**Six-wheel drive chassis for school robot contests**

**Who and why**
- School and club teams lose weeks of each season building a drive base. They want one that arrives assembled, so they can bolt their own mechanism on top.
- We are a small specialist maker. We sell from our web shop and through education dealers, who also stock spares.

**Targets**
- 800 a year
- Works cost below $230, motors included
- Inside the contest's 457 mm starting cube, and no higher than 135 mm, since the rest belongs to the team
- At most 6 kg, carrying a 12 kg payload whose centre of gravity may lie 40 mm ahead of or behind the middle
- At least 0.75 m/s running free on 12 V
- Climbs a 10° ramp and turns on the spot without exceeding the motors' continuous rating
- At least 8 mm of ground clearance, however it stands

**Use**
- Indoors on foam tiles, in 2.5 minute matches with long practice sessions
- Other robots ram it from the side, so the wheels need guarding

**Must fit**
- The teams' building parts: #6 screws on a 16 mm grid, and hubs with four holes on a 16 mm circle, at four places on top
- The teams' controller: four 12 V motor channels with 15 A Powerpole plugs, and 4-pin encoder inputs. Each side must report its wheel travel.
- The teams' 12 V battery, about 0.6 kg, which rides low, behind a 20 A fuse
- Wheels take the six-hole 47.6 mm sprocket circle
- Spare shaft positions in the frame for the teams' own gearing

**Our means**
- In house: assembly benches, mills, lathes, printers, a router, a small moulding press, saws and a welding bay
- Suppliers: sheet-metal, casting, plating, gear-cutting, extrusion, toolmaking and rubber firms, and the usual catalogues

The designer's answer:

**1. What the drive must deliver**

At the limits, a 6 kg chassis with 12 kg on it weighs 177 N.
- **Ramp:** 177 × sin 10° = 31 N, plus about 5 N of rolling drag, makes 36 N.
- **Turning:** the wheels must skid sideways. I assume a friction coefficient of 1 on foam tile.
- **Wheel load:** one wheel may carry half the robot, 88 N.

**2. Wheels of 101.6 mm, turned at 160 rpm**

These give π × 0.1016 × 160/60 = 0.85 m/s. A 76 mm wheel at that speed gives only 0.64 m/s. A 127 mm wheel raises its axle 12.7 mm and the deck over the tyre another 12.7 mm. That puts the top at 147 mm, over the height limit.

The motor is a bought 12 V gearmotor, 40:1, with an encoder. It stalls at 2.4 N m, and I take a quarter of that, 0.6 N m, as continuous.
- Four give 4 × 0.6/0.0508 = 47 N, enough for the ramp.
- Two give 24 N, which is too little.
- Four at 20:1 would be faster but also give only about 24 N.

**3. Six wheels that stand on four**

With six equally loaded wheels, turning drags four corner wheels sideways: 4/6 × 177 × 0.1725 = 20 N m. Over the 0.387 m track that needs 2.7 N m a side, against 1.2 N m continuous.

So the corner axles sit 1.5 mm higher than the centre one. The chassis rocks half a degree and stands on the centre pair and one end pair. The skid moment falls to 177 × 0.04 = 7.1 N m, or 0.93 N m a side.

**4. Both motors of a side on the centre axle**

Six direct motors need six channels, and the controller has four. Four motors on the corner wheels would leave the centre wheels undriven, and these carry at least three quarters of the weight on level ground.

Instead, two motors flank each centre axle and mesh with one gear on it, all of 40 teeth.
- Their tooth forces on the centre gear oppose each other and nearly cancel at its bearings.
- At stall each mesh carries 2.4/0.0159 = 151 N, about 76 MPa at the tooth root. The gears run open, so they are steel for wear, and greased. They could draw in a pupil's finger, so each gearbox has a removable cover over its top and ends, and the pan closes it below. The widest gap left round the cover is 5.8 mm, under the motor plate, and the gears lie about 15 mm behind that. The inner plate has wider holes toward the wheels: two 12 mm spare seats, which the hubs of the motors' gears block from 3 mm behind, and 6.6 mm bolt holes, with the gears 12 mm behind.
- No wrench reaches under the motor plate's flange once the inner plate is on. So two screws stand up from the flange, each locked by a nut, and a second nut on each holds the cover.
- Each motor is 100 mm long. Left and right motors lie end to end with 24 mm between their caps.

**5. One belt to each corner, at fixed centres**

Chain needs tensioning, and a gear train over 172.5 mm needs several more shafts. A 93-tooth HTD 5M belt on 24-tooth pulleys sets the 172.5 mm pitch with no tensioner. A 95-tooth belt would put the tyres at 456.6 mm, leaving almost nothing in the 457 mm cube.

Both belts run side by side on the centre pulley, so the front pulleys and wheels stand 8.65 mm further inboard than the rear ones. A belt cannot stretch over a flange at fixed centres, so each pulley splits into two halves. On the centre axle an extension ring between the halves makes room for the second belt.

**6. Wheels between two plates**

An overhung 6 mm rear axle would see 88 × 50/21.2 = 207 MPa before any shock. With a bearing in an outer plate as well, the worst corner axle sees 63 MPa from the same load, and up to about 200 MPa if that wheel also skids sideways. The overhung axle would then see about 420 MPa. The outer plate also guards the wheel. Four standoffs a side hold the plates 63 mm apart.

- **Corner axles carry no drive torque,** because pulley and wheel share a hub. Each is an M6 × 80 socket screw, clamped through a solid stack between the bearings' inner rings.
- **Centre axles carry 4.8 N m at stall,** about 115 MPa in a round 5.97 mm shaft and somewhat more with the flat. They are hardened-and-tempered 42CrMo4.

**7. Joining the sides**

Two square tubes lie 40 mm above the centre axle and two hexagonal rods 18.5 mm below it. The two levels, 58.5 mm apart, resist the sideways tipping of the wheels in a skid. All are 285.75 mm long with screw ports extruded in, so the ends need only sawing and deburring.

**8. Faces for the team**

Top flanges carry #6 holes on the 16 mm grid. Four top plates add the 16 mm circles. Their screws keep away from the tops of the wheels, because a nut under the outer flange would foul a tyre there. The right front plate sits one hole further in.

The pan is 2.29 mm clear polycarbonate. It insulates the wiring and weighs about 0.30 kg; aluminium would weigh 0.68 kg. It would sag too far under the battery, so two aluminium bars of 20 × 3 mm carry that from foot to foot of the inner plates. Cable ties or a thin strap pass under the bars, which lie 2.3 mm above the pan.

Motor leads lie coiled on the pan, and their plugs are tied down until a controller is fitted. The rear motor of each side has an encoder cable.

**Making it, at 800 a year**
- **Plates:** 5052-H32 sheet, 2.29 mm, laser-cut and folded. Bearing seats are reamed to 11.99 mm for a press fit. Spare holes cost little here, so each side plate has six spare seats. The gearbox covers are folded from 1.02 mm sheet.
- **Tubes, rods, standoffs:** 6063-T6 from two extrusion dies. Rods and standoffs share one.
- **Hubs and spacers:** turned 6061-T6. D-bores are broached.
- **Centre shafts:** 42CrMo4 bar, with the flat milled, then ground and zinc-plated.
- **Gears:** C45, turned, hobbed and blackened.
- **Pulleys:** moulded PA6. To hold the cost, one half serves all twelve places.
- **Wheels:** moulded polycarbonate core with a TPU tread moulded over it. One core serves all six places.
- **Pan:** drilled and routed.
- **Battery bars:** flat 6063-T6 bar, sawn and drilled, with the long upper edges rounded to spare the battery's wrapping.
- **Bought:** gearmotors, belts, bearings, cables, fasteners.

**Assembly and service**
1. Screw hubs to the wheels and gears.
2. Build each gearbox on its motor plate, beginning with the cover's two screws, then bolt it to the inner plate over spacers.
3. Lay the outer plate on its back. Stack wheels, outer pulley halves, belts and inner halves.
4. Join the inner plates with tubes and rods, and put on the gearbox covers.
5. Slide each outer side on. Fit its screws, axle nuts and centre set screw.
6. Add the top plates, pan and battery bars, and plug in the encoder cables.

Changing a belt means removing that side's top plates, sliding the outer side off and opening the pulleys. That is slow between matches, and it is the price of guarded wheels.

**Check against the brief**
- **Cube and height:** met. 448.4 mm long, 434.5 mm over the axle screws' heads, 121.5 mm high; the limits are 457 and 135 mm.
- **Mass:** estimated at 5.4 kg; to be weighed.
- **Payload:** met by calculation for static load. With 120 N on one tube it sees about 8 MPa; on one top plate, about 30 MPa. Both alloys yield above 130 MPa. Shock is to be tested.
- **Speed:** met, 0.85 m/s free against 0.75.
- **Ramp:** 47 N against 36 N. To be tested, since the continuous torque is an estimate.
- **Turning:** 0.93 N m of skid and 0.13 of rolling drag against 1.2 N m a side. To be tested on foam, which may swallow part of the 1.5 mm. If it does, the corner axles must stand higher.
- **Ground clearance:** met by calculation, 10.1 mm against 8, under the pan's end screws with the chassis rocked. If a 120 mm strip of the pan carried the battery alone at mid-width, the strip would sag 5.9 × 272³/(48 × 2,300 × 120) = 9 mm, which is too much: from 14.7 mm up, it leaves 5.7 mm even standing level. The two bars that carry it instead sag 5.9 × 272³/(48 × 70,000 × 90) = 0.4 mm, and so stay clear of the pan. The clearance with the battery in is to be tested.
- **Side guarding:** the outer plates cover the wheels down to 19 mm above the floor, except at their cut lower corners. How they stand ramming is to be tested.
- **Grid, circles, sprocket holes, spare shafts:** met, with 3.81 mm holes at 16 mm, four 6 mm holes on each top circle (#6 screws need washers there), six on 47.6 mm in each wheel and six spare seats a side plate. Outer-flange holes directly above a wheel take no nut. With all wheels on, only the spare seats 109 mm from the middle take a shaft right across a side.
- **Plugs and wheel travel:** met, four 15 A Powerpole pairs for 11.5 A at stall, and one encoder cable a side.
- **Battery:** met. It rides on the two bars, 22 mm above the floor, where about 107 mm is clear between the rear tube and the pan's end. The bars also fit the front feet, with the same room.
- **Fuse:** met at continuous torque, about 13 A. A full stall draws 4 × 11.5 = 46 A, so drivers cannot hold one. One side stalled draws 23 A, which the fuse may carry for minutes, so the controller must limit it.
- **Cost:** not costed. Every part must be priced against the $230 before release. The shared pulley half, wheel core and rod section serve it.
- **Long practice:** not shown. At 0.6 N m each motor's winding makes 3.2² × 12/11.5 = 11 W of heat. Its temperature must be worked out from the maker's data.

**Weak spots still open**
- At stall the D-flats rely on tight set screws. The pressure on the aluminium hubs' flats is to be worked out; steel hubs would bear more.
- The corner axles' inner bearings sit on screw thread. They need an axle threaded only under its nut.
- If one corner takes a whole side's stall torque, its belt pulls 4.8/0.0191 = 251 N with no tensioner. Tooth jump is to be tested, and the pull checked against the belt's rating.
- Fingers can reach the belts' run onto the pulleys from above. A guard there isn't in the model yet.

design.py (build123d, millimetres) builds the pieces and their assembly, and ends with product, the parts list, where each made piece names the folder of its shop programs. Its other words: bodies: what moves as one, the first standing still; joins: how the copies of a body hold; joints: a tree, each at 0 in the pose drawn; couples: gears, screws, belts and cables; rolls: how it runs on the floor; cables: drawn only; order: each copy with the way it comes from, and how far; show: about six seconds of the product at work; along: threaded on before the wire is fixed; in_place: wound, tied or threaded where it sits; carries: the load of its use; yearly: how many are made in a year; spec: the ratings, loads, sizes and flows of such a product; drives: what moves each axis; tools: tool points with their payload; unit: two parts of one bought reducer or screw. Part 1 of 2:

FILE: design.py
"""Six-wheel skid-steer competition chassis: two belt-driven modules, four gearmotors and a perforated pan.

x runs along the axles, the front is -y. A piece that stands on an axle has its z along the axle, pointing outboard, and its y up.
"""
from math import acos, atan2, cos, degrees, hypot, pi, radians, sin, sqrt, tan

from build123d import *


INCH = 25.4

# ---- Sheet and hole grid
SHEET = 2.29  # 0.090 in
BEND_R = SHEET
BEND_ZONE = BEND_R + SHEET
GRID = 16
GRID_HOLE = 3.81  # clears a #6 screw
BOLT_HOLE = 6.6  # clears a 1/4 in screw
SEAT = 11.99  # M7 seat of a 6 x 12 x 4 flanged bearing, which its flange and its neighbour on the axle shut in
LEAD_IN = 0.3
CORNER_R = 3

# ---- Chassis
WHEEL_D, WHEEL_W = 4 * INCH, 1 * INCH
AXLE_Z = WHEEL_D / 2  # the centre axle above the floor; all heights below count from this axle
DROP = 1.5  # the corner axles stand this much higher, so the chassis rocks half a degree onto four wheels
AXLE_PITCH = 172.5  # a 93-tooth belt on two 24-tooth pulleys
CROSS_L, STANDOFF_L = 11.25 * INCH, 63
INNER_X = CROSS_L / 2  # inboard face of the inner plate
BAY_X = INNER_X + SHEET  # its wheel-side face
OUTER_X = BAY_X + STANDOFF_L  # wheel-side face of the outer plate
SKIN_X = OUTER_X + SHEET
MODULE_X = 11 * GRID  # between a module's two hole rows, which lie on the pan's grid

# ---- Side plates
PLATE_L, PLATE_H, PLATE_TOP, PLATE_NOSE = 447, 88, 56.2, 27
PLATE_BOTTOM = PLATE_TOP - PLATE_H
FLANGE_W, FLANGE_HOLES = 17, 28
FLANGE_SPAN = 3 * GRID  # between the hole rows of a module's two flanges
INNER_FLANGE_ROW = MODULE_X - FLANGE_SPAN / 2 - INNER_X  # from the back of the plate
OUTER_FLANGE_ROW = SKIN_X - MODULE_X - FLANGE_SPAN / 2
UPPER_ROW = PLATE_TOP - 15
LOWER_ROW = UPPER_ROW - GRID
GEAR_CENTRES = 1.25 * INCH
BOLT_ALONG, BOLT_UP = 56, 20  # gearbox bolts from the gearbox's middle
TIP_Y, TIP_Z = 217, 42  # upper standoffs, 2 clear of the treads however they are turned
LOW_Y, LOW_Z = 4.5 * GRID, -6
TUBE_Y, TUBE_Z = 5 * GRID, 40  # the heads of the tubes' screws pass under the top plates' screws
ROD_Y, ROD_Z = AXLE_PITCH - GEAR_CENTRES - BOLT_ALONG, DROP - BOLT_UP
FOOT_Z = PLATE_BOTTOM - 2  # underside of the flanges that carry the pan
FOOT_W, FOOT_FROM = 15.5, 66
FOOT_TO = PLATE_L / 2 - PLATE_NOSE + FOOT_Z + BEND_ZONE - PLATE_BOTTOM
RELIEF_W, RELIEF_UP = 2.5, 2.5

# ---- Pan
PAN_W, PAN_L, PAN_COLUMNS, PAN_ROWS = 288, 400, 18, 24
PAN_SCREW_X = GRID * (PAN_COLUMNS - 1) / 2
PAN_SCREW_Y = (6.5 * GRID, 11.5 * GRID)
PAN_TOP = AXLE_Z + FOOT_Z
BAR_L, BAR_W, BAR_H, BAR_EDGE_R = 280, 20, 3, 1  # two bars from foot to foot carry the battery clear of the pan
BAR_Y = (7.5 * GRID, 9.5 * GRID)

# ---- Top plate
TOP_W, TOP_FREE, TOP_BACK = 62, 31, 35  # width; from the middle to the free edge and to the back of the lip
LIP_H, LIP_ROW = 14.5, 9.5
TOP_CORNER_R, TOP_HOLE = 5, 6
# The top plates fit anywhere on the flanges' grid; the right front one is set a hole further in than the others.
TOP_PLATE_Y = {(-1, -1): -5 * GRID, (-1, 1): 5 * GRID, (1, -1): -4 * GRID, (1, 1): 5 * GRID}

# ---- Extrusions
PORT = 5.5  # core hole of a 1/4-20 thread-forming screw
TUBE, TUBE_WALL, TUBE_R = 1 * INCH, 1.5, 2
TUBE_BOSS_D, TUBE_BLEND = 8.7, 3
TUBE_GROOVE_R, TUBE_GROOVE_UP = 1, 2.5
ROD_AF, ROD_TIP_R, FLUTE_R, FLUTE_DEPTH = 12.7, 1, 2.2, 1.5

# ---- Gearbox
GEARBOX_SPACER = (3 / 8 * INCH, 6.55, 9 / 8 * INCH, LEAD_IN)  # outside, bore, length, chamfer
MOTOR_X = INNER_X - GEARBOX_SPACER[2] - SHEET  # the motors' faces
MOTOR_PLATE_L, MOTOR_PLATE_TOP, MOTOR_PLATE_BOTTOM = 127, 31, -28
MOTOR_FLANGE_W, MOTOR_FLANGE_ROW, MOTOR_FLANGE_HOLES = 14, 9, 8
COVER_SHEET, COVER_W, COVER_DROP = 1.02, 29, 65  # 0.040 in
COVER_ROOM = MOTOR_PLATE_L + 0.8  # between the cover's two ends
COVER_SCREW_Y = 2.5 * GRID
MOTOR_BOSS_HOLE, M3_HOLE = 12.03, 3.4  # the face of a 37 mm gearmotor
TEETH, PRESSURE_ANGLE, BACKLASH = 40, 20, 0.08
MODULE, SHIFT = 0.8, -0.15  # 32 diametral pitch, cut with the nearest metric hob and shifted to the same centres
GEAR_W, GEAR_OD = 6.35, MODULE * (TEETH + 2 + 2 * SHIFT)
GEAR_BORE, GEAR_SINK_D, GEAR_SINK = 8, 7, 2

# ---- Axles, hubs and spacers
AXLE_D, AXLE_FLAT = 6, 2.5  # 6 mm D-shaft, 5.5 over the flat
SHAFT_D, SHAFT_L, SHAFT_CHAMFER = 5.97, 100, 0.5  # a slip fit after plating
BEARING_D, BEARING_W, BEARING_FLANGE_D, BEARING_FLANGE = 12, 4, 13.6, 0.8
BEARING_BODY = BEARING_W - BEARING_FLANGE
RING_D, RING_GAP, BALL_D = 8.2, 0.03, 1.6  # inner ring and balls
HUB_D, HUB_W, BOSS_D, BOSS_L = 24, 9.5, 7.95, 1.6  # leaves the centre axle 0.5 of end play
ROUND_HUB_W = 10  # wider than the D-bore hub, so that the same wheel fills a corner axle and runs free on the centre one
HUB_BORE, HUB_FLAT = 6.03, 2.53
HUB_CIRCLE = 16  # the standard hub pattern: four #6-32 threads
SET_ANGLE = 45  # the threads stand this far from the set screw
SHORT_SPACER, LONG_SPACER, GEAR_SPACER = (7.94, 6.55, 6.35, 0.15), (8, 6.15, 15, 0.2), (12.7, 6.15, 9, LEAD_IN)
GEAR_SPACER_NOSE = (8.2, 0.5)  # bears on the inner ring only
STAGGER = LONG_SPACER[2] - SHORT_SPACER[2]  # of the rear wheels and pulleys against the front ones
WHEEL_SPACER = (*LONG_SPACER[:2], STAGGER, LONG_SPACER[3])  # fills a front axle from the wheel to the outer bearing

# ---- Pulleys and belts, HTD 5M
PITCH, PULLEY_TEETH, BELT_TEETH, BELT_W = 5, 24, 93, 9
PITCH_R = PITCH * PULLEY_TEETH / (2 * pi)
PULLEY_R = PITCH_R - 0.57
TOOTH_R, TOOTH_H, BELT_BACK = 1.5, 2.06, 1.74
GROOVE_R, GROOVE_EDGE_R = 1.7, 0.4
HALF_W, RIM_FLANGE_D, RIM_FLANGE = 6, 43, 1
EXTENSION_W = STAGGER  # the centre pulley's outer half runs in line with the rear pulley's
PULLEY_BORE, PILOT_D, PILOT_DEPTH = 6.2, 8.15, BOSS_L + 0.2
PULLEY_WEB, PULLEY_RIM_R, PULLEY_TUBE_D, PULLEY_BOSS_D = 2, 14.6, 11.2, 8.2
DOG_D, DOG_H, DOG_PLAY = 5.8, 1.6, 0.15  # collars round the screws carry the torque across each joint of a pulley
DOG_HOLE_DEPTH, SCREW_HOLE = 2, 3.8
DRAFT, CORE_DRAFT, ROOT_R = 1, 0.6, 0.4

# ---- Wheel
TREAD, TREAD_EDGE_R = 5.5, 1.5
RIM_R = WHEEL_D / 2 - TREAD
WHEEL_WEB, WHEEL_WALL, RIB, RIBS, RIB_FROM, RIB_TO = 2.5, 2.2, 1.4, 6, 3.4, 22
BEAD_W, BEAD_H = 3, 1  # keys the tread
WHEEL_BORE, WHEEL_HUB_W, WHEEL_RING_R, WHEEL_BOSS_D = 8.1, 23, 13, 7.6
WHEEL_SCREW_HOLE = (3.7, 4.1)  # closest at the hub's face, where the screws drive in shear, and under their heads
NOSE_D, NOSE_BORE, NOSE_FUNNEL = 8.6, 6.2, (20.5, 22)  # the nose rides on the axle and bears on the outer bearing's inner ring
WHEEL_HOLE, WHEEL_HOLE_CIRCLE = 5.1, 47.6  # 1.875 in sprocket circle

# ---- Gearmotor: 37 mm spur gearhead, six M3 on a 31 mm circle, shaft 7 mm off centre
HEAD_D, HEAD_L, OFFSET, FACE_CIRCLE, FACE_THREAD = 37, 31, 7, 31, 5
MOTOR_BOSS_D, MOTOR_BOSS_L, OUTPUT_L = 12, 6, 26
MOTOR_Y = GEAR_CENTRES + OFFSET
CAN_D, CAN_L, FLUX_D, FLUX_FROM, FLUX_L, FLUX_SEAM = 35.8, 51, 37.6, 3, 33, 0.8
CAP_D, CAP_L, CAP_WALL, CAP_EDGE_R, CAP_NOTCH = 36, 18, 1.5, 2, (7, 5, 8)
CAN_END = -HEAD_L - CAN_L
CAP_END = CAN_END - CAP_L
HEAD_WALL, HEAD_FRONT, HEAD_BACK, CAN_WALL, BELL = 1.2, 6.5, 4, 1, 3
ROTOR_SHAFT_D, LAY_PIN_D, RUN = 3.17, 2, 0.05
ARMATURE_D, ARMATURE_L, ARMATURE_AT, COMMUTATOR_D = 23.4, 26, -53, 8
STAGES = ((10, 32, 0.4), (8, 25, 0.5), (10, 40, 0.45))  # pinion, wheel, module: 40 to 1
STAGE_Z = ((-24, -20), (-18, -14), (-12, -HEAD_FRONT - RUN))
BOARD_Z, BOARD_D, BOARD_T = CAN_END - 3, 32, 1.6
SOCKET, SOCKET_FLOOR, SOCKET_PLUG_L = (9.9, 4.5), 11, 9  # 4-pin 2 mm socket that opens away from the centre axle
SOCKET_Z, TERMINAL_Z = BOARD_Z - BOARD_T - 3, BOARD_Z - BOARD_T - 8.7
TERMINAL = (7, 4, 5.6)  # width, reach past the axis, height

# ---- Leads and plugs
LEAD_D, LEAD_GAP = 2.3, 3  # 18 AWG pair, side by side in the notch of the cap's rim
COIL_X, COIL_R, COIL_TURNS, COIL_RISE = 54, 19, 2, 3
COIL_Y = {-1: 41, 1: 46}  # under the front and the rear motors
POLE = (24.6, 7.9, 7.9)  # Powerpole 15 A housing
PLUG_X, PLUG_Y = 5.5 * GRID, 1 * GRID
ENCODER_D, ENCODER_PLUG, ENCODER_X, ENCODER_Y = 2.6, (14, 10, 4.5), 1 * GRID, -1.5 * GRID
ENCODER_COIL_R, ENCODER_TURNS, ENCODER_RISE = 17, 3, 2.7  # 430 of cable, which reaches the top plates and both ends of the pan
TIE_W, TIE_T = 2.5, 1

# ---- Fasteners: diameter, pitch
NO6, NO10, QUARTER = (3.5, INCH / 32), (4.83, INCH / 32), (INCH / 4, INCH / 20)
HALF_INCH, THREE_QUARTERS, LONG_SCREW, BOLT_L, SET_L = 0.5 * INCH, 0.75 * INCH, 1.25 * INCH, 1.75 * INCH, 0.25 * INCH
SMALL_NUT, THIN_NUT, AXLE_NUT = (7.94, 4.4), (11.11, 5.2), (10, 6)  # across flats, height
AXLE_NUT_THREAD = 4  # the nylon ring lies above it
M3, M6 = (3, 0.5), (6, 1)
AXLE_SCREW_L = 80
HEAD_DISH = 0.4  # in the top of the hexagon heads

# ---- Stacks along the axles
SHAFT_X = MOTOR_X + SHEET - BEARING_BODY
GEAR_X = MOTOR_X + SHEET + BEARING_FLANGE + GEAR_SPACER[2]
SPACER_X = INNER_X + BEARING_BODY
SIDES, ENDS, STATIONS = (-1, 1), (-1, 1), (-1, 0, 1)  # left, right; front, rear; front, centre, rear
PULLEY_X = {e: SPACER_X + (LONG_SPACER if e > 0 else SHORT_SPACER)[2] - PILOT_DEPTH for e in STATIONS}
HUB_X = {e: PULLEY_X[e] + 2 * HALF_W + (EXTENSION_W if e == 0 else 0) for e in STATIONS}
WHEEL_X = {e: HUB_X[e] + (ROUND_HUB_W if e else HUB_W) for e in STATIONS}
NOSE_END = SKIN_X - BEARING_BODY - WHEEL_X[1]  # from the hub's face: it closes the corner axles' stacks, and leaves the centre one 0.6
BELT_GAP = 0.25  # between the two belts on the centre pulley
BELT_X = {e: PULLEY_X[0] + HALF_W + (STAGGER + e * (BELT_W + BELT_GAP)) / 2 for e in ENDS}
BELT_SLOPE = degrees(atan2(DROP, AXLE_PITCH))

BASE = (Align.CENTER, Align.CENTER, Align.MIN)
HANGING = (Align.CENTER, Align.CENTER, Align.MAX)


def polar(radius, angle):
    return radius * cos(radians(angle)), radius * sin(radians(angle))


def grid_row(count):
    return [GRID * (k - (count - 1) / 2) for k in range(count)]


def both_ways(points):
    return sorted({(e * x, y) for x, y in points for e in ENDS})


# ---- Hole patterns: (along, up) from the centre axle
AXLE_SEATS = both_ways([(0, 0), (AXLE_PITCH, DROP)])
SPARE_SEATS = both_ways([(GEAR_CENTRES, 0), (AXLE_PITCH - GEAR_CENTRES, DROP), (AXLE_PITCH - 2 * GEAR_CENTRES, DROP)])
GEARBOX_BOLTS = both_ways([(BOLT_ALONG, v * BOLT_UP) for v in (-1, 1)])
SPARE_BOLTS = both_ways([(x, rise + v * BOLT_UP) for v in (-1, 1) for x, rise in (
    (BOLT_ALONG - GEAR_CENTRES, 0), (ROD_Y, DROP), (AXLE_PITCH - BOLT_ALONG, DROP),
    (AXLE_PITCH - 2 * GEAR_CENTRES + BOLT_ALONG, DROP), (AXLE_PITCH - GEAR_CENTRES + BOLT_ALONG, DROP))])
STANDOFFS = both_ways([(TIP_Y, TIP_Z), (LOW_Y, LOW_Z)])
TUBE_PORTS = both_ways([(TUBE_Y + k * GRID / 2, TUBE_Z) for k in (-1, 1)])
OUTER_BOLTS = GEARBOX_BOLTS + SPARE_BOLTS + STANDOFFS
INNER_BOLTS = OUTER_BOLTS + TUBE_PORTS + both_ways([(TUBE_Y - 1.5 * GRID, TUBE_Z)])
FOOT_HOLES = [x for x in grid_row(PAN_ROWS) if abs(x) > FOOT_FROM]
FACE_SCREWS = [polar(FACE_CIRCLE / 2, 30 + 60 * k) for k in range(6)]
MOTOR_HOLES = both_ways([(MOTOR_Y + x, y) for x, y in FACE_SCREWS])
MOTOR_PLATE_HOLES = both_ways([(GRID / 2, v * BOLT_UP) for v in (-1, 1)])
MOTOR_FLANGE_ROW_X = sorted([0, *grid_row(MOTOR_FLANGE_HOLES)])
TOP_HOLES = [(x, y) for x in grid_row(4) for y in grid_row(4) if max(abs(x), abs(y)) > GRID]
TOP_CIRCLE = [polar(HUB_CIRCLE / 2, 90 * k) for k in range(4)]
HUB_THREADS = [polar(HUB_CIRCLE / 2, SET_ANGLE + 90 * k) for k in range(4)]


def grid_holes(bolts):
    """The two rows of grid holes of a side plate; a bolt hole takes the place of its neighbour."""
    return [(x, y) for y in (UPPER_ROW, LOWER_ROW) for x in grid_row(FLANGE_HOLES) if all(hypot(x - u, y - v) > GRID / 2 for u, v in bolts)]


def bent_section(back, top, bottom, reach):
    """Section of a plate with one flange, as (up, out). The web's back is at out = back; the flange's tip is reach from it."""
    way = 1 if reach > 0 else -1
    face = back + way * SHEET
    with BuildSketch() as section:
        corners = [(bottom, back), (top, back), (top, back + reach), (top - SHEET, back + reach), (top - SHEET, face), (bottom, face)]
        Polygon(*corners[::way], align=None)
        fillet(section.vertices().sort_by_distance((top - SHEET, face, 0))[0], BEND_R)
        fillet(section.vertices().sort_by_distance((top, back, 0))[0], BEND_ZONE)
    return section.sketch


def foot_section():
    """Section of a foot of the inner plate, as (up, out): a bend, and a leg that points inboard."""
    shoulder = FOOT_Z + BEND_ZONE
    with BuildSketch() as section:
        with Locations((shoulder, -BEND_R)):
            Circle(BEND_ZONE)
            Circle(BEND_R, mode=Mode.SUBTRACT)
            Rectangle(GRID, GRID, align=(Align.MAX, Align.MIN), mode=Mode.INTERSECT)
        with Locations((FOOT_Z, -BEND_R)):
            Rectangle(SHEET, FOOT_W - BEND_ZONE, align=(Align.MIN, Align.MAX))
    return section.sketch


def side_outline():
    """A side plate seen along the axles."""
    half = PLATE_L / 2
    with BuildSketch() as outline:
        Polygon((-half, PLATE_TOP), (-half, PLATE_BOTTOM + PLATE_NOSE), (PLATE_NOSE - half, PLATE_BOTTOM),
                (half - PLATE_NOSE, PLATE_BOTTOM), (half, PLATE_BOTTOM + PLATE_NOSE), (half, PLATE_TOP), align=None)
    return outline.sketch


def make_outer_plate():
    """Origin: the centre seat on the wheel-side face. The flange turns toward the wheels."""
    with BuildPart() as plate:
        extrude(Plane.YZ * bent_section(SHEET, PLATE_TOP, PLATE_BOTTOM, -FLANGE_W), PLATE_L / 2, both=True)
        extrude(side_outline(), FLANGE_W, both=True, mode=Mode.INTERSECT)
        fillet(plate.edges().filter_by(Axis.Y).group_by(Axis.Z)[0], CORNER_R)
        with BuildSketch():
            with Locations(*grid_holes(OUTER_BOLTS)):
                Circle(GRID_HOLE / 2)
            with Locations(*OUTER_BOLTS):
                Circle(BOLT_HOLE / 2)
            with Locations(*AXLE_SEATS, *SPARE_SEATS):
                Circle(SEAT / 2)
        extrude(amount=SHEET, mode=Mode.SUBTRACT)
        with BuildSketch(Plane.XZ.offset(-PLATE_TOP)):
            with Locations((0, SHEET - OUTER_FLANGE_ROW)), GridLocations(GRID, 0, FLANGE_HOLES, 1):
                Circle(GRID_HOLE / 2)
        extrude(amount=SHEET, mode=Mode.SUBTRACT)
        # The centre bearing goes in from the wheel side, the corner bearings from outside
        for x, y in AXLE_SEATS:
            with Locations(Plane((x, y, SHEET if x else 0), z_dir=(0, 0, 1 if x else -1))):
                CounterSinkHole(SEAT / 2, SEAT / 2 + LEAD_IN, SHEET, 90)
    return plate.part


def make_inner_plate():
    """Origin: the centre seat on the inboard face. The top flange turns toward the wheels, the two feet toward the pan."""
    shoulder = FOOT_Z + BEND_ZONE
    with BuildPart() as plate:
        extrude(Plane.YZ * bent_section(0, PLATE_TOP, PLATE_BOTTOM, FLANGE_W), PLATE_L / 2, both=True)
        extrude(side_outline(), FLANGE_W, both=True, mode=Mode.INTERSECT)
        fillet(plate.edges().filter_by(Axis.Y).group_by(Axis.Z)[-1], CORNER_R)
        for e in ENDS:
            # Room for the foot's bend, and its relief
            with BuildSketch():
                with Locations((e * (FOOT_FROM + PLATE_L / 2) / 2, shoulder)):
                    Rectangle(PLATE_L / 2 - FOOT_FROM, GRID, align=(Align.CENTER, Align.MAX))
                with Locations((e * (FOOT_FROM - RELIEF_W / 2), shoulder + RELIEF_UP - GRID / 2)):
                    SlotOverall(GRID, RELIEF_W, rotation=90)
            extrude(amount=SHEET, mode=Mode.SUBTRACT)
            extrude(Plane.YZ.offset(e * FOOT_FROM) * foot_section(), FOOT_TO - FOOT_FROM, dir=(e, 0, 0))
        fillet(plate.edges().filter_by(Axis.Y).group_by(Axis.Z)[0], CORNER_R)
        with BuildSketch():
            with Locations(*grid_holes(INNER_BOLTS)):
                Circle(GRID_HOLE / 2)
            with Locations(*INNER_BOLTS):
                Circle(BOLT_HOLE / 2)
            with Locations(*AXLE_SEATS, *SPARE_SEATS):
                Circle(SEAT / 2)
        extrude(amount=SHEET, mode=Mode.SUBTRACT)
        with BuildSketch(Plane.XZ.offset(-PLATE_TOP)):
            with Locations((0, INNER_FLANGE_ROW)), GridLocations(GRID, 0, FLANGE_HOLES, 1):
                Circle(GRID_HOLE / 2)
        extrude(amount=SHEET, mode=Mode.SUBTRACT)
        with BuildSketch(Plane.XZ.offset(-FOOT_Z)):
            with Locations(*[(x, PAN_SCREW_X - INNER_X) for x in FOOT_HOLES]):
                Circle(GRID_HOLE / 2)
        extrude(amount=-SHEET, mode=Mode.SUBTRACT)
        # All three bearings go in from the motor side
        with Locations(*[Plane((x, y, 0), z_dir=(0, 0, -1)) for x, y in AXLE_SEATS]):
            CounterSinkHole(SEAT / 2, SEAT / 2 + LEAD_IN, SHEET, 90)
    return plate.part


def make_motor_plate():
    """Origin: the bearing seat on the motors' face. The flange turns over the gears."""
    with BuildPart() as plate:
        extrude(Plane.YZ * bent_section(0, MOTOR_PLATE_TOP, MOTOR_PLATE_BOTTOM, MOTOR_FLANGE_W), MOTOR_PLATE_L / 2, both=True)
        fillet(plate.edges().filter_by(Axis.Y).group_by(Axis.Z)[-1] + plate.edges().filter_by(Axis.Z).group_by(Axis.Y)[0], CORNER_R)
        with BuildSketch():
            with Locations(*GEARBOX_BOLTS):
                Circle(BOLT_HOLE / 2)
            with Locations(*MOTOR_HOLES):
                Circle(M3_HOLE / 2)
            with Locations(*MOTOR_PLATE_HOLES):
                Circle(GRID_HOLE / 2)
        extrude(amount=SHEET, mode=Mode.SUBTRACT)
        with BuildSketch(Plane.XZ.offset(-MOTOR_PLATE_TOP)):
            with Locations(*[(x, MOTOR_FLANGE_ROW) for x in MOTOR_FLANGE_ROW_X]):
                Circle(GRID_HOLE / 2)
        extrude(amount=SHEET, mode=Mode.SUBTRACT)
        # The bearing goes in from the gears' side, the motors' bosses from the other
        with Locations((0, 0, SHEET)):
            CounterSinkHole(SEAT / 2, SEAT / 2 + LEAD_IN, SHEET, 90)
        with Locations(Plane.XY.reverse()), GridLocations(2 * GEAR_CENTRES, 0, 2, 1):
            CounterSinkHole(MOTOR_BOSS_HOLE / 2, MOTOR_BOSS_HOLE / 2 + LEAD_IN, SHEET, 90)
    return plate.part


def make_gearbox_cover():
    """Origin: the middle of the underside, above the motors' face. The two ends hang down past the motor plate."""
    with BuildSketch() as room:
        Rectangle(COVER_ROOM, 2 * COVER_DROP, align=(Align.CENTER, Align.MAX))
        fillet(room.vertices().group_by(Axis.Y)[-1], COVER_SHEET)
    with BuildSketch() as section:
        with Locations((0, COVER_SHEET)):
            Rectangle(COVER_ROOM + 2 * COVER_SHEET, COVER_DROP + COVER_SHEET, align=(Align.CENTER, Align.MAX))
        fillet(section.vertices().group_by(Axis.Y)[-1], 2 * COVER_SHEET)
        add(room.sketch, mode=Mode.SUBTRACT)
    with BuildPart() as cover:
        extrude(section.sketch, COVER_W)
        fillet(cover.edges().filter_by(Axis.X).group_by(Axis.Y)[0], CORNER_R)
        with BuildSketch(Plane.XZ.offset(-COVER_SHEET)):
            with Locations((-COVER_SCREW_Y, MOTOR_FLANGE_ROW), (COVER_SCREW_Y, MOTOR_FLANGE_ROW)):
                Circle(GRID_HOLE / 2)
        extrude(amount=COVER_SHEET, mode=Mode.SUBTRACT)
    return cover.part


def make_top_plate():
    """Origin: the middle of the hole pattern on the underside. The lip stands at +y."""
    with BuildPart() as plate:
        extrude(Plane.YZ * bent_section(0, TOP_BACK, -TOP_FREE, LIP_H), TOP_W / 2, both=True)
        fillet(plate.edges().filter_by(Axis.Z).group_by(Axis.Y)[0], TOP_CORNER_R)
        fillet(plate.edges().filter_by(Axis.Y).group_by(Axis.Z)[-1], CORNER_R)
        with BuildSketch():
            with Locations(*TOP_HOLES):
                Circle(GRID_HOLE / 2)
            with Locations(*TOP_CIRCLE):
                Circle(TOP_HOLE / 2)
        extrude(amount=SHEET, mode=Mode.SUBTRACT)
        with BuildSketch(Plane.XZ.offset(-TOP_BACK)):
            with Locations((0, LIP_ROW)), GridLocations(GRID, 0, 4, 1):
                Circle(GRID_HOLE / 2)
        extrude(amount=SHEET, mode=Mode.SUBTRACT)
    return plate.part


def make_pan():
    with BuildPart() as pan:
        Box(PAN_W, PAN_L, SHEET, align=BASE)
        with GridLocations(GRID, GRID, PAN_COLUMNS, PAN_ROWS):
            Cylinder(GRID_HOLE / 2, SHEET, align=BASE, mode=Mode.SUBTRACT)
    return pan.part


def make_battery_bar():
    """The battery lies on the side with the rounded edges."""
    with BuildPart() as bar:
        Box(BAR_L, BAR_W, BAR_H, align=BASE)
        fillet(bar.edges().filter_by(Axis.X).group_by(Axis.Z)[-1], BAR_EDGE_R)
        with GridLocations(2 * PAN_SCREW_X, 0, 2, 1):
            Cylinder(GRID_HOLE / 2, BAR_H, align=BASE, mode=Mode.SUBTRACT)
    return bar.part


def tube_section():
    """A square tube with a screw port in each side wall, which leave a peanut-shaped void."""
    with BuildSketch() as void:
        Rectangle(TUBE - 2 * TUBE_WALL, TUBE - 2 * TUBE_WALL)
        fillet(void.vertices(), TUBE_R / 2)
        with GridLocations(GRID, 0, 2, 1):
            Circle(TUBE_BOSS_D / 2, mode=Mode.SUBTRACT)
        fillet(void.vertices().filter_by(lambda v: 0.1 < abs(v.Y) < TUBE_BOSS_D / 2), TUBE_BLEND)
    with BuildSketch() as section:
        RectangleRounded(TUBE, TUBE, TUBE_R)
        add(void.sketch, mode=Mode.SUBTRACT)
        with GridLocations(GRID, 0, 2, 1):
            Circle(PORT / 2, mode=Mode.SUBTRACT)
        with GridLocations(TUBE, 2 * TUBE_GROOVE_UP, 2, 2):
            Circle(TUBE_GROOVE_R, mode=Mode.SUBTRACT)
    return section.sketch


def rod_section():
    """A hexagon for a 1/2 in wrench, fluted along each flat."""
    with BuildSketch() as section:
        RegularPolygon(ROD_AF / 2, 6, major_radius=False)
        fillet(section.vertices(), ROD_TIP_R)
        with PolarLocations(ROD_AF / 2 - FLUTE_DEPTH + FLUTE_R, 6, start_angle=30):
            Circle(FLUTE_R, mode=Mode.SUBTRACT)
        Circle(PORT / 2, mode=Mode.SUBTRACT)
    return section.sketch


def make_cross_tube():
    with BuildPart() as tube:
        extrude(tube_section(), CROSS_L)
    return tube.part


def make_cross_rod():
    with BuildPart() as rod:
        extrude(rod_section(), CROSS_L)
    return rod.part


def make_standoff():
    with BuildPart() as standoff:
        extrude(rod_section(), STANDOFF_L)
    return standoff.part


def spacer(outside, bore, length, edge):
    with BuildPart() as sleeve:
        Cylinder(outside / 2, length, align=BASE)
        Hole(bore / 2)
        chamfer(sleeve.edges().filter_by(GeomType.CIRCLE), edge)
    return sleeve.part


def make_gearbox_spacer():
    return spacer(*GEARBOX_SPACER)


def make_short_spacer():
    return spacer(*SHORT_SPACER)


def make_long_spacer():
    return spacer(*LONG_SPACER)


def make_wheel_spacer():
    return spacer(*WHEEL_SPACER)


def make_gear_spacer():
    """The wide end carries the gear, the nose bears on the bearing."""
    (outside, bore, length, edge), (nose, step) = GEAR_SPACER, GEAR_SPACER_NOSE
    with BuildPart() as sleeve:
        with BuildSketch(Plane.XZ) as profile:
            Polygon((bore / 2, 0), (nose / 2, 0), (outside / 2, step), (outside / 2, length), (bore / 2, length), align=None)
            chamfer(profile.vertices().filter_by(lambda v: v.Y > step or v.X < nose / 2), edge)
        revolve(axis=Axis.Z)
    return sleeve.part


def d_section(diameter, flat):
    with BuildSketch() as section:
        Circle(diameter / 2)
        with Locations((0, flat)):
            Rectangle(diameter, diameter, align=(Align.CENTER, Align.MIN), mode=Mode.SUBTRACT)
    return section.sketch


def make_d_shaft():
    with BuildPart() as shaft:
        Cylinder(SHAFT_D / 2, SHAFT_L, align=BASE)
        chamfer(shaft.edges().filter_by(GeomType.CIRCLE), SHAFT_CHAMFER)
        with Locations((0, AXLE_FLAT, 0)):
            Box(SHAFT_D, SHAFT_D, SHAFT_L, align=(Align.CENTER, Align.MIN, Align.MIN), mode=Mode.SUBTRACT)
    return shaft.part


def hub(bore, width):
    """Origin: the inboard face of the body. A boss on each face pilots the gear, pulley or wheel; the set screw comes from +y."""
    with BuildPart() as body:
        Cylinder(HUB_D / 2, width, align=BASE)
        with Locations((0, 0, -BOSS_L)):
            Cylinder(BOSS_D / 2, width + 2 * BOSS_L, align=BASE)
        rounds = body.edges().filter_by(GeomType.CIRCLE)
        chamfer(rounds.group_by(SortBy.RADIUS)[-1], LEAD_IN)
        ends = body.edges().filter_by(GeomType.CIRCLE).sort_by(Axis.Z)
        chamfer([ends[0], ends[-1]], LEAD_IN)
        extrude(bore, 2 * width, both=True, mode=Mode.SUBTRACT)
        with Locations(Plane.XY.offset(width + BOSS_L), Plane((0, 0, -BOSS_L), z_dir=(0, 0, -1))):
            Cone(AXLE_FLAT, HUB_BORE / 2 + LEAD_IN, HUB_BORE / 2 + LEAD_IN - AXLE_FLAT, align=HANGING, mode=Mode.SUBTRACT)
        with Locations(*HUB_THREADS):
            Hole(NO6[0] / 2)
        with BuildSketch(Plane.XZ):
            with Locations((0, width / 2)):
                Circle(NO10[0] / 2)
        extrude(amount=-HUB_D, mode=Mode.SUBTRACT)
    return body.part


def make_d_hub():
    return hub(d_section(HUB_BORE, HUB_FLAT), HUB_W)


def make_round_hub():
    with BuildSketch() as bore:
        Circle(HUB_BORE / 2)
    return hub(bore.sketch, ROUND_HUB_W)


def make_gear():
    """Involute spur gear with a tooth on +x. The screw heads are sunk into the face at z = 0."""
    pitch_r, pressure = MODULE * TEETH / 2, radians(PRESSURE_ANGLE)
    base_r, root_r, tip_r = pitch_r * cos(pressure), pitch_r + (SHIFT - 1.25) * MODULE, GEAR_OD / 2
    thickness = MODULE * (pi / 2 + 2 * SHIFT * tan(pressure)) - BACKLASH

    def half_tooth(r):
        roll = acos(base_r / max(r, base_r))
        return degrees(thickness / (2 * pitch_r) + tan(pressure) - pressure - tan(roll) + roll)

    with BuildPart() as gear:
        with BuildSketch():
            with BuildLine():
                for k in range(TEETH):
                    middle, following = 360 * k / TEETH, 360 * (k + 1) / TEETH
                    for way in (-1, 1):
                        ThreePointArc(*[polar(r, middle + way * half_tooth(r)) for r in (root_r, pitch_r, tip_r)])
                    Line(*[polar(tip_r, middle + way * half_tooth(tip_r)) for way in (-1, 1)])
                    Line(polar(root_r, middle + half_tooth(root_r)), polar(root_r, following - half_tooth(root_r)))
            make_face()
        extrude(amount=GEAR_W)
        with Locations((0, 0, GEAR_W)):
            CounterSinkHole(GEAR_BORE / 2, GEAR_BORE / 2 + LEAD_IN, GEAR_W, 90)
        with Locations(Plane.XY.reverse()), Locations(*HUB_THREADS):
            CounterBoreHole(SCREW_HOLE / 2, GEAR_SINK_D / 2, GEAR_SINK, GEAR_W)
    return gear.part


def pulley_section():
    """24 HTD grooves, with a tooth on each axis."""
    with BuildSketch() as section:
        Circle(PULLEY_R)
        with PolarLocations(PULLEY_R - TOOTH_H + TOOTH_R + GROOVE_R, PULLEY_TEETH, start_angle=180 / PULLEY_TEETH):
            SlotCenterToCenter(2 * GROOVE_R, 2 * GROOVE_R, mode=Mode.SUBTRACT)
        fillet(section.vertices().filter_by(lambda v: hypot(v.X, v.Y) > PULLEY_R - 0.01 and abs(v.Y) > 0.01), GROOVE_EDGE_R)
    return section.sketch


def drafted(diameter, height):
    """Radii at the root and at the tip of a moulded boss or pin."""
    return diameter / 2 + height * tan(radians(DRAFT)), diameter / 2


def pulley_face(depth):
    """What is hollow in a pulley's joint face, which lies at z = 0 and looks up: pockets between rim and bosses, and two sockets."""
    with BuildPart() as pockets:
        Cone(*drafted(2 * PULLEY_RIM_R, depth)[::-1], depth, align=HANGING)
        Cone(*drafted(PULLEY_TUBE_D, depth), depth, align=HANGING, mode=Mode.SUBTRACT)
        with Locations(*HUB_THREADS):
            Cone(*drafted(PULLEY_BOSS_D, depth), depth, align=HANGING, mode=Mode.SUBTRACT)
        fillet(pockets.faces().sort_by(Axis.Z)[0].edges(), ROOT_R)
        with Locations(*HUB_THREADS[1::2]):
            Cylinder((DOG_D + DOG_PLAY) / 2, DOG_HOLE_DEPTH, align=HANGING)
    return pockets.part


def dog():
    with BuildPart() as collar:
        Cylinder(DOG_D / 2, DOG_H, align=BASE)
        chamfer(collar.edges().sort_by(Axis.Z)[-1], LEAD_IN)
    return collar.part


def make_pulley_half():
    """Flange at z = 0. Two dogs and two sockets in the joint face line up the teeth of a like half, and drive it."""
    pockets, collar = pulley_face(HALF_W - PULLEY_WEB), dog()
    with BuildPart() as half:
        Cylinder(RIM_FLANGE_D / 2, RIM_FLANGE, align=BASE)
        extrude(pulley_section(), HALF_W)
        with Locations((0, 0, HALF_W)):
            add(pockets, mode=Mode.SUBTRACT)
            with Locations(*HUB_THREADS[::2]):
                add(collar)
        with Locations(Plane.XY.reverse()):
            CounterBoreHole(PULLEY_BORE / 2, PILOT_D / 2, PILOT_DEPTH, HALF_W)
            CounterSinkHole(PILOT_D / 2, PILOT_D / 2 + LEAD_IN, PILOT_DEPTH, 90)
        with Locations(*HUB_THREADS):
            Hole(SCREW_HOLE / 2)
    return half.part


def make_pulley_extension():
    """Widens the centre pulley for the second belt; each face mates with a half."""
    pockets, collar = pulley_face((EXTENSION_W - PULLEY_WEB) / 2), dog()
    with BuildPart() as ring:
        extrude(pulley_section(), EXTENSION_W)
        with Locations(Plane.XY.offset(EXTENSION_W), Plane((0, 0, 0), x_dir=(-1, 0, 0), z_dir=(0, 0, -1))):
            add(pockets, mode=Mode.SUBTRACT)
            with Locations(*HUB_THREADS[::2]):
                add(collar)
        Hole(PULLEY_BORE / 2)
        with Locations(*HUB_THREADS):
            Hole(SCREW_HOLE / 2)
    return ring.part


def rim_outside():
    """The core's outside as (r, z): drafted both ways from the bead in the middle."""
    middle, slope = WHEEL_W / 2, tan(radians(DRAFT))
    foot = RIM_R + (middle - BEAD_W / 2) * slope
    lower = [(RIM_R, 0), (foot, middle - BEAD_W / 2), (foot + BEAD_H, middle - BEAD_W / 2)]
    return lower + [(r, WHEEL_W - z) for r, z in lower[::-1]]


def make_wheel_core():
    """The hub's face is at z = 0; the screw heads lie sunk beside the nose. It parts in the web, and every wall tapers from there."""
    middle, slope, lean = WHEEL_W / 2, tan(radians(DRAFT)), tan(radians(CORE_DRAFT))
    inside, web, hub_up = RIM_R - WHEEL_WALL, (WHEEL_W - WHEEL_WEB) / 2, WHEEL_HUB_W - middle
    with BuildPart() as rib:
        with BuildSketch(Plane.YZ.offset(WHEEL_RING_R - WHEEL_WALL / 2)):
            waist = RIB / 2 + (RIB_TO - middle) * slope
            Polygon((-RIB / 2, RIB_FROM), (RIB / 2, RIB_FROM), (waist, middle), (RIB / 2, RIB_TO), (-RIB / 2, RIB_TO), (-waist, middle), align=None)
        extrude(amount=RIM_R - WHEEL_RING_R)
    with BuildPart() as core:
        with BuildSketch(Plane.XZ) as profile:
            # Rim and web
            Polygon((inside, 0), *rim_outside(), (inside, WHEEL_W), (inside - web * slope, WHEEL_W - web), (0, WHEEL_W - web), (0, web), (inside - web * slope, web), align=None)
            # The tube round the bore, and the ring that bears on the hub
            for outer in (WHEEL_BORE / 2 + WHEEL_WALL, WHEEL_RING_R):
                inner, root, tip = outer - WHEEL_WALL, middle * lean, (middle - hub_up) * lean
                Polygon((inner, 0), (outer, 0), (outer + root, middle), (outer + tip, WHEEL_HUB_W), (inner - tip, WHEEL_HUB_W), (inner - root, middle), align=None)
            fillet(profile.vertices().filter_by(lambda v: WHEEL_RING_R < v.X < inside and abs(v.Y - middle) < WHEEL_WEB), 2 * ROOT_R)
            root, tip = drafted(NOSE_D, NOSE_END - WHEEL_HUB_W)
            Polygon((0, middle), (root, middle), (root, WHEEL_HUB_W), (tip, NOSE_END), (0, NOSE_END), align=None)
        revolve(axis=Axis.Z)
        with Locations((0, 0, middle)), Locations(*HUB_THREADS):
            root = WHEEL_BOSS_D / 2 + middle * slope
            Cone(WHEEL_BOSS_D / 2, root, middle, align=HANGING)
            Cone(root, root - hub_up * slope, hub_up, align=BASE)
        with PolarLocations(0, RIBS):
            add(rib.part)
        # The bore takes the hub's boss, and narrows to the axle in the nose
        with BuildSketch(Plane.XZ):
            wide, narrow = WHEEL_BORE / 2, NOSE_BORE / 2
            Polygon((0, 0), (wide + LEAD_IN, 0), (wide, LEAD_IN), (wide - NOSE_FUNNEL[0] * lean, NOSE_FUNNEL[0]), (narrow, NOSE_FUNNEL[1]),
                    (narrow, NOSE_END - LEAD_IN), (narrow + LEAD_IN, NOSE_END), (0, NOSE_END), align=None)
        revolve(axis=Axis.Z, mode=Mode.SUBTRACT)
        with Locations(*HUB_THREADS):
            Cone(WHEEL_SCREW_HOLE[0] / 2, WHEEL_SCREW_HOLE[1] / 2, WHEEL_HUB_W, align=BASE, mode=Mode.SUBTRACT)
        with PolarLocations(WHEEL_HOLE_CIRCLE / 2, RIBS, start_angle=180 / RIBS):
            Hole(WHEEL_HOLE / 2)
    return core.part


def make_tread():
    with BuildPart() as tread:
        with BuildSketch(Plane.XZ) as profile:
            Polygon((WHEEL_D / 2, 0), (WHEEL_D / 2, WHEEL_W), *rim_outside()[::-1], align=None)
            fillet(profile.vertices().group_by(Axis.X)[-1], TREAD_EDGE_R)
        revolve(axis=Axis.Z)
    return tread.part


# ---- Bought parts
def make_belt():
    """Origin: the centre pulley's axis, in the middle of the belt; the corner pulley lies along +x."""
    span, land = PITCH * (BELT_TEETH - PULLEY_TEETH) / 2, PULLEY_R + 0.02
    seat, wrap = land - TOOTH_H + TOOTH_R, PITCH * PULLEY_TEETH / 2

    def tooth(run):
        if run < span:
            return run, seat
        if run < span + wrap:
            x, y = polar(seat, 90 - 180 * (run - span) / wrap)
            return span + x, y
        if run < 2 * span + wrap:
            return 2 * span + wrap - run, -seat
        return polar(seat, -90 - 180 * (run - 2 * span - wrap) / wrap)

    with BuildPart() as belt:
        with BuildSketch():
            with Locations((span / 2, 0)):
                SlotCenterToCenter(span, 2 * (land + BELT_BACK))
                SlotCenterToCenter(span, 2 * land, mode=Mode.SUBTRACT)
            with Locations(*[tooth(PITCH * (k + 0.5)) for k in range(BELT_TEETH)]):
                Circle(TOOTH_R)
        extrude(amount=BELT_W / 2, both=True)
    return belt.part


def make_bearing_outer():
    """The flange's seating face is at z = 0 and the body points to -z."""
    # Shields and balls are drawn as one with this ring
    bore, shield = RING_D / 2 + RING_GAP, RING_D / 2 + 1.1
    with BuildPart() as ring:
        with BuildSketch(Plane.XZ):
            Polygon((bore, 0.3 - BEARING_BODY), (shield, 0.3 - BEARING_BODY), (shield, -BEARING_BODY), (BEARING_D / 2 - 0.2, -BEARING_BODY),
                    (BEARING_D / 2, 0.2 - BEARING_BODY), (BEARING_D / 2, 0), (BEARING_FLANGE_D / 2, 0), (BEARING_FLANGE_D / 2, BEARING_FLANGE),
                    (shield, BEARING_FLANGE), (shield, BEARING_FLANGE - 0.3), (bore, BEARING_FLANGE - 0.3), align=None)
            with Locations((RING_D / 2 + BALL_D / 4, BEARING_FLANGE - BEARING_W / 2)):
                Circle(BALL_D / 2)
        revolve(axis=Axis.Z)
    return ring.part


def make_bearing_inner():
    with BuildPart() as ring:
        with Locations((0, 0, BEARING_FLANGE)):
            Cylinder(RING_D / 2, BEARING_W, align=HANGING)
        with Locations((0, 0, BEARING_FLANGE - BEARING_W / 2)):
            Torus(RING_D / 2 + BALL_D / 4, BALL_D / 2 + RING_GAP, mode=Mode.SUBTRACT)
        Hole(AXLE_D / 2)
    return ring.part


def pitch_radius(stage, member):
    return STAGES[stage][member] * STAGES[stage][2] / 2


def lay_pins():
    """Axes of the two compound gears, between the rotor at the origin and the output shaft."""
    first, second, third = (pitch_radius(k, 0) + pitch_radius(k, 1) for k in range(3))
    x, y = polar(first, -20)
    reach = hypot(x + OFFSET, y)
    u, v = polar(third, degrees(atan2(y, x + OFFSET) + acos((third**2 + reach**2 - second**2) / (2 * third * reach))))
    return (x, y), (u - OFFSET, v)


def make_gearhead():
    """All gearmotor parts share one origin height: the mounting face is at z = 0 and the motor lies toward -z."""
    with BuildPart() as head:
        Cylinder(HEAD_D / 2, HEAD_L, align=HANGING)
        chamfer(head.edges().filter_by(GeomType.CIRCLE), 0.5)
        with Locations((0, 0, -HEAD_FRONT)):
            room = HEAD_L - HEAD_FRONT - HEAD_BACK
            Cylinder(HEAD_D / 2 - HEAD_WALL, room, align=HANGING, mode=Mode.SUBTRACT)
            with Locations(*lay_pins()):
                Cylinder(LAY_PIN_D / 2, room, align=HANGING)
            Cylinder(pitch_radius(0, 0) + 0.5, HEAD_L, align=HANGING, mode=Mode.SUBTRACT)
        with Locations((-OFFSET, 0)):
            Cylinder(MOTOR_BOSS_D / 2, MOTOR_BOSS_L, align=BASE)
            Cylinder((AXLE_D + RUN) / 2, 2 * HEAD_FRONT, mode=Mode.SUBTRACT)
        with Locations(*FACE_SCREWS):
            Hole(M3[0] / 2, FACE_THREAD)
    return head.part


def make_output_shaft():
    """With the last wheel and the retaining ring."""
    # The gears inside the bought gearhead are drawn as their pitch cylinders
    low, high = STAGE_Z[2]
    with BuildPart() as shaft:
        Cylinder(AXLE_D / 2, OUTPUT_L, align=BASE)
        chamfer(shaft.edges().sort_by(Axis.Z)[-1], SHAFT_CHAMFER)
        with Locations((0, AXLE_FLAT, MOTOR_BOSS_L + 3)):
            Box(AXLE_D, AXLE_D, OUTPUT_L, align=(Align.CENTER, Align.MIN, Align.MIN), mode=Mode.SUBTRACT)
        Cylinder(AXLE_D / 2, -high, align=HANGING)
        with Locations((0, 0, low)):
            Cylinder(pitch_radius(2, 1) - RUN, high - low, align=BASE)
        with Locations((0, 0, MOTOR_BOSS_L + RUN)):
            Cylinder(AXLE_D / 2 + 1.5, 0.7, align=BASE)
    return shaft.part


def compound_gear(stage):
    """The wheel of one stage and the pinion of the next, on a sleeve that fills the room between the gearhead's plates."""
    (low, high), floor = STAGE_Z[stage], HEAD_BACK - HEAD_L + RUN
    with BuildPart() as gear:
        with Locations((0, 0, floor)):
            Cylinder(LAY_PIN_D / 2 + 0.6, -HEAD_FRONT - RUN - floor, align=BASE)
        with Locations((0, 0, low)):
            Cylinder(pitch_radius(stage, 1) - RUN, high - low, align=BASE)
            Cylinder(pitch_radius(stage + 1, 0), STAGE_Z[stage + 1][1] - low, align=BASE)
        Hole((LAY_PIN_D + RUN) / 2, 2 * HEAD_L)
    return gear.part


def make_first_gear():
    return compound_gear(0)


def make_second_gear():
    return compound_gear(1)


def make_motor_can():
    """Steel can with its rolled flux ring, end bell and brushes."""
    with BuildPart() as can:
        with Locations((0, 0, -HEAD_L)):
            Cylinder(CAN_D / 2, CAN_L, align=HANGING)
            chamfer(can.edges().sort_by(Axis.Z)[-1], 1)
            with Locations((0, 0, -FLUX_FROM)):
                Cylinder(FLUX_D / 2, FLUX_L, align=HANGING)
                with Locations((CAN_D / 2 + RUN, 0)):
                    Box(FLUX_D - CAN_D, FLUX_SEAM, FLUX_L, align=(Align.MIN, Align.CENTER, Align.MAX), mode=Mode.SUBTRACT)
            with Locations((0, 0, -BELL)):
                Cylinder(CAN_D / 2 - CAN_WALL, CAN_L - 2 * BELL, align=HANGING, mode=Mode.SUBTRACT)
        with Locations((0, 0, CAN_END + BELL)), PolarLocations(COMMUTATOR_D / 2 + RUN, 2):
            Box(8, 4, 5, align=(Align.MIN, Align.CENTER, Align.MIN))
        Hole((ROTOR_SHAFT_D + RUN) / 2, -2 * CAN_END)
    return can.part


def make_field_magnet():
    with BuildPart() as magnet:
        with BuildSketch(Plane.XZ):
            with Locations((ARMATURE_D / 2 + 0.4, ARMATURE_AT)):
                Rectangle(CAN_D / 2 - CAN_WALL - ARMATURE_D / 2 - 0.4, ARMATURE_L + 4, align=(Align.MIN, Align.CENTER))
        revolve(axis=Axis.Z, revolution_arc=130)
    return magnet.part


def make_rotor():
    """Pinion, five-slot armature with its windings, commutator and the encoder's magnet on one shaft."""
    tail = BOARD_Z - BOARD_T - 4
    with BuildPart() as rotor:
        with Locations((0, 0, ARMATURE_AT)):
            Cylinder(ARMATURE_D / 2, ARMATURE_L)
            with PolarLocations(ARMATURE_D / 2, 5):
                Box(4, 2, ARMATURE_L, mode=Mode.SUBTRACT)
            Cylinder(ARMATURE_D / 2 - 2.5, ARMATURE_L + 9)
        with Locations((0, 0, tail)):
            Cylinder(ROTOR_SHAFT_D / 2, STAGE_Z[0][1] - tail, align=BASE)
            Cylinder(7, 3, align=BASE)
        with Locations((0, 0, STAGE_Z[0][1])):
            Cylinder(pitch_radius(0, 0), 6, align=HANGING)
        with Locations((0, 0, CAN_END + BELL + RUN)):
            Cylinder(COMMUTATOR_D / 2, 7, align=BASE)
        with Locations((0, 0, -HEAD_L - BELL - RUN)):
            Cylinder(3, 1, align=HANGING)
    return rotor.part


def make_encoder_board():
    """Round board on the motor's two terminals, with two Hall sensors, the leads' terminal block and the socket."""
    back = BOARD_Z - BOARD_T
    with BuildPart() as board:
        with Locations((0, 0, BOARD_Z)):
            Cylinder(BOARD_D / 2, BOARD_T, align=HANGING)
            Cylinder(3, BOARD_T, align=HANGING, mode=Mode.SUBTRACT)
            with GridLocations(26, 0, 2, 1):
                Box(1, 3, CAN_END - BOARD_Z, align=BASE)
        with Locations((0, 0, back)):
            with PolarLocations(8.5, 2, start_angle=45, angular_range=180):
                Box(1.5, 4, 5, align=HANGING)
            with Locations((0, 1 - SOCKET_FLOOR)):
                Box(SOCKET[0] + 2, 6, SOCKET[1] + 2, align=(Align.CENTER, Align.MAX, Align.MAX))
        with Locations((0, -SOCKET_FLOOR, SOCKET_Z)):
            Box(SOCKET[0], 6, SOCKET[1], align=(Align.CENTER, Align.MAX, Align.CENTER), mode=Mode.SUBTRACT)
        with Locations((0, -SOCKET_FLOOR - 1, TERMINAL_Z)):
            Box(TERMINAL[0], SOCKET_FLOOR + 1 + TERMINAL[1], TERMINAL[2], align=(Align.CENTER, Align.MIN, Align.CENTER))
    return board.part


def make_encoder_cap():
    """The leads leave by a notch in the rim that faces the centre axle; the socket's window lies opposite."""
    with BuildPart() as cap:
        with Locations((0, 0, CAN_END)):
            Cylinder(CAP_D / 2, CAP_L, align=HANGING)
            fillet(cap.edges().sort_by(Axis.Z)[0], CAP_EDGE_R)
            Cylinder(CAP_D / 2 - CAP_WALL, CAP_L - CAP_WALL, align=HANGING, mode=Mode.SUBTRACT)
        with Locations((0, CAP_D / 2, CAP_END)):
            Box(*CAP_NOTCH, align=(Align.CENTER, Align.MAX, Align.MIN), mode=Mode.SUBTRACT)
        with Locations((0, -CAP_D / 2, SOCKET_Z)):
            Box(SOCKET[0] + 2.4, 8, SOCKET[1] + 3, mode=Mode.SUBTRACT)
    return cap.part


def make_pole():
    """One Powerpole housing, lying on z = 0; the lead enters at -x."""
    length, width, height = POLE
    with BuildPart() as pole:
        Box(*POLE, align=BASE)
        with Locations((length / 2, 0, height)):
            Box(8, width, height / 2, align=(Align.MAX, Align.CENTER, Align.MAX), mode=Mode.SUBTRACT)
        with Locations(Plane((-length / 2, 0, height / 2), z_dir=(-1, 0, 0))):
            Hole(2, 6)
    return pole.part


def make_socket_plug():
    """The encoder cable's keyed plug, as it sits in the motor's socket."""
    with BuildPart() as plug:
        Box(SOCKET[0] + 0.04, SOCKET[1] + 0.04, SOCKET_PLUG_L, align=HANGING)
    return plug.part


def make_encoder_plug():
    with BuildPart() as plug:
        Box(*ENCODER_PLUG, align=BASE)
        with Locations((ENCODER_PLUG[0] / 2, 0, ENCODER_PLUG[2] / 2)), GridLocations(0, 2, 1, 4):
            Box(8, 1, 1, mode=Mode.SUBTRACT)
    return plug.part


def cable_tie(width, height):
    """A tie through two neighbouring holes of the pan, drawn tight over a plug. The pan's top is at z = 0."""
    half = (GRID - TIE_T) / 2 + 0.4
    inside = [(-half, -SHEET), (half, -SHEET), (half, 0), (width / 2, height), (-width / 2, height), (-half, 0)]
    with BuildPart() as tie:
        with BuildSketch(Plane.YZ):
            Polygon(*inside, align=None)
            offset(amount=TIE_T, kind=Kind.INTERSECTION)
            with Locations((0, height)):
                Rectangle(4.5, 3.5, align=(Align.CENTER, Align.MIN))
            Polygon(*inside, align=None, mode=Mode.SUBTRACT)
        extrude(amount=TIE_W / 2, both=True)
    return tie.part


def make_power_tie():
    return cable_tie(2 * POLE[1], POLE[2])


def make_encoder_tie():
    return cable_tie(*ENCODER_PLUG[1:])


def shank(diameter, length):
    with BuildPart() as pin:
        Cylinder(diameter / 2, length, align=HANGING)
        chamfer(pin.edges().sort_by(Axis.Z)[0], diameter / 10)
    return pin.part


def hex_prism(flats, height, nut=False):
    """A hexagon with its upper corners turned off. A nut's lower ones are too, so that on a bearing it touches the inner ring only."""
    face, corner, edge = flats / 2 - 0.1, flats / sqrt(3), flats / 15
    foot = [(face, 0), (corner + 0.1, edge)] if nut else [(corner + 0.1, 0)]
    with BuildPart() as prism:
        with BuildSketch(Plane.XZ):
            Polygon((0, 0), *foot, (corner + 0.1, height - edge), (face, height), (0, height), align=None)
        revolve(axis=Axis.Z)
        with BuildSketch():
            RegularPolygon(corner, 6)
        extrude(amount=height, mode=Mode.INTERSECT)
    return prism.part


def hex_washer_screw(diameter, length, flats, height, washer_d, washer):
    head, pin = hex_prism(flats, height), shank(diameter, length)
    with BuildPart() as screw:
        Cylinder(washer_d / 2, washer, align=BASE)
        add([head, pin])
        with Locations((0, 0, height)):
            Cone(0.35 * flats - HEAD_DISH, 0.35 * flats, HEAD_DISH, align=HANGING, mode=Mode.SUBTRACT)
    return screw.part

def button_screw(diameter, length, head_d, height, key):
    pin, rim = shank(diameter, length), height / 5
    with BuildPart() as screw:
        with BuildSketch(Plane.XZ):
            with BuildLine():
                Polyline((0.65 * key, height), (0, height), (0, 0), (head_d / 2, 0), (head_d / 2, rim))
                RadiusArc((head_d / 2, rim), (0.65 * key, height), -0.6 * head_d)
            make_face()
        revolve(axis=Axis.Z)
        add(pin)
        with BuildSketch(Plane.XY.offset(height)):
            RegularPolygon(key / 2, 6, major_radius=False)
        extrude(amount=-0.7 * height, mode=Mode.SUBTRACT)
    return screw.part


def locknut(diameter, flats, height):
    body = hex_prism(flats, 0.7 * height, nut=True)
    with BuildPart() as nut:
        Cylinder(flats / 2 - 0.3, height, align=BASE)
        fillet(nut.edges().sort_by(Axis.Z)[-1], flats / 12)
        add(body)
        Hole(diameter / 2)
    return nut.part


def cap_screw(diameter, length, head_d, key):
    pin = shank(diameter, length)
    with BuildPart() as screw:
        Cylinder(head_d / 2, diameter, align=BASE)
        chamfer(screw.edges().sort_by(Axis.Z)[-1], head_d / 20)
        add(pin)
        with BuildSketch(Plane.XY.offset(diameter)):
            RegularPolygon(key / 2, 6, major_radius=False)
        extrude(amount=-0.55 * diameter, mode=Mode.SUBTRACT)
    return screw.part


def make_frame_screw():
    return hex_washer_screw(QUARTER[0], THREE_QUARTERS, 9.5, 5.5, 12.7, 1.2)


def make_plate_screw():
    return hex_washer_screw(NO6[0], HALF_INCH, 6.35, 3, 8, 0.7)


def make_gearbox_bolt():
    return button_screw(QUARTER[0], BOLT_L, 11.1, 3.35, 3.97)


def make_gear_screw():
    return button_screw(NO6[0], HALF_INCH, 6.65, 1.85, 1.98)


def make_pulley_screw():
    return button_screw(NO6[0], THREE_QUARTERS, 6.65, 1.85, 1.98)


def make_wheel_screw():
    return button_screw(NO6[0], LONG_SCREW, 6.65, 1.85, 1.98)


def make_set_screw():
    """Origin: the middle of its top face."""
    pin = shank(NO10[0], SET_L)
    with BuildPart() as screw:
        add(pin)
        with BuildSketch():
            RegularPolygon(2.38 / 2, 6, major_radius=False)
        extrude(amount=-2.5, mode=Mode.SUBTRACT)
    return screw.part


def make_motor_screw():
    return cap_screw(M3[0], 6, 5.5, 2.5)


def make_axle_screw():
    return cap_screw(M6[0], AXLE_SCREW_L, 10, 5)


def make_axle_nut():
    return locknut(M6[0], *AXLE_NUT)


def make_gearbox_nut():
    return locknut(QUARTER[0], *THIN_NUT)


def make_plate_nut():
    return locknut(NO6[0], *SMALL_NUT)


# ---- Places. Each copy has a key: its side, then its end or station, then what tells it from its neighbours.
INBOARD = Rot(0, 180, 0)  # turns a piece to point inboard


def at(side, x, y=0, up=0):
    """A frame on that side, x from the middle, whose z points outboard and whose y points up."""
    return Location(Plane((side * x, y, AXLE_Z + up), x_dir=(0, side, 0), z_dir=(side, 0, 0)))


def on_axle(side, station, x):
    """A corner wheel stands half a pulley tooth on, as the belt's length has it."""
    return at(side, x, station * AXLE_PITCH, abs(station) * DROP) * Rot(0, 0, abs(station) * 180 / PULLEY_TEETH)


def on_gear(side, station, x):
    """A motor gear stands half a tooth on."""
    return at(side, x, station * GEAR_CENTRES) * Rot(0, 0, abs(station) * 180 / TEETH)


def on_motor(side, end):
    return at(side, MOTOR_X, end * MOTOR_Y) * Rot(0, 0, 0 if side == end else 180)


def set_screw_place(hub_place, round_bore):
    seat, width = (AXLE_D / 2, ROUND_HUB_W) if round_bore else (AXLE_FLAT, HUB_W)
    return hub_place * Pos(0, seat + SET_L, width / 2) * Rot(-90, 0, 0)


CORNERS = [(s, e) for s in SIDES for e in ENDS]
WHEELS = [(s, e) for s in SIDES for e in STATIONS]
TOP_Z = AXLE_Z + PLATE_TOP
TOP_SCREWS = {(s, e, "top", i, j): Pos(s * MODULE_X + i * FLANGE_SPAN / 2, TOP_PLATE_Y[s, e] + j * FLANGE_SPAN / 2, TOP_Z) for s, e in CORNERS for i in (-1, 1) for j in (-1, 1)}
PAN_SCREWS = {(s, e, "pan", y): Pos(s * PAN_SCREW_X, e * y, PAN_TOP) for s, e in CORNERS for y in PAN_SCREW_Y}
BAR_SCREWS = {(s, 1, "pan", y): Pos(s * PAN_SCREW_X, y, PAN_TOP) for s in SIDES for y in BAR_Y}
# These stand up from the motor plate's flange: one nut locks each, a second holds the cover
COVER_SCREWS = {(s, 0, "cover", e): Pos(s * (MOTOR_X + MOTOR_FLANGE_ROW), e * COVER_SCREW_Y, AXLE_Z + MOTOR_PLATE_TOP) for s in SIDES for e in ENDS}
BEARINGS = {
    **{(s, 0, "motor"): at(s, MOTOR_X + SHEET) for s in SIDES},
    **{(s, e, "inner"): on_axle(s, e, INNER_X) * INBOARD for s, e in WHEELS},
    **{(s, e, "outer"): on_axle(s, e, SKIN_X) if e else on_axle(s, e, OUTER_X) * INBOARD for s, e in WHEELS}}
GEAR_HUBS = {(s, e, "gear"): on_gear(s, e, GEAR_X + GEAR_W) for s, e in WHEELS}
WHEEL_HUBS = {(s, e, "wheel"): on_axle(s, e, HUB_X[e]) for s, e in WHEELS}
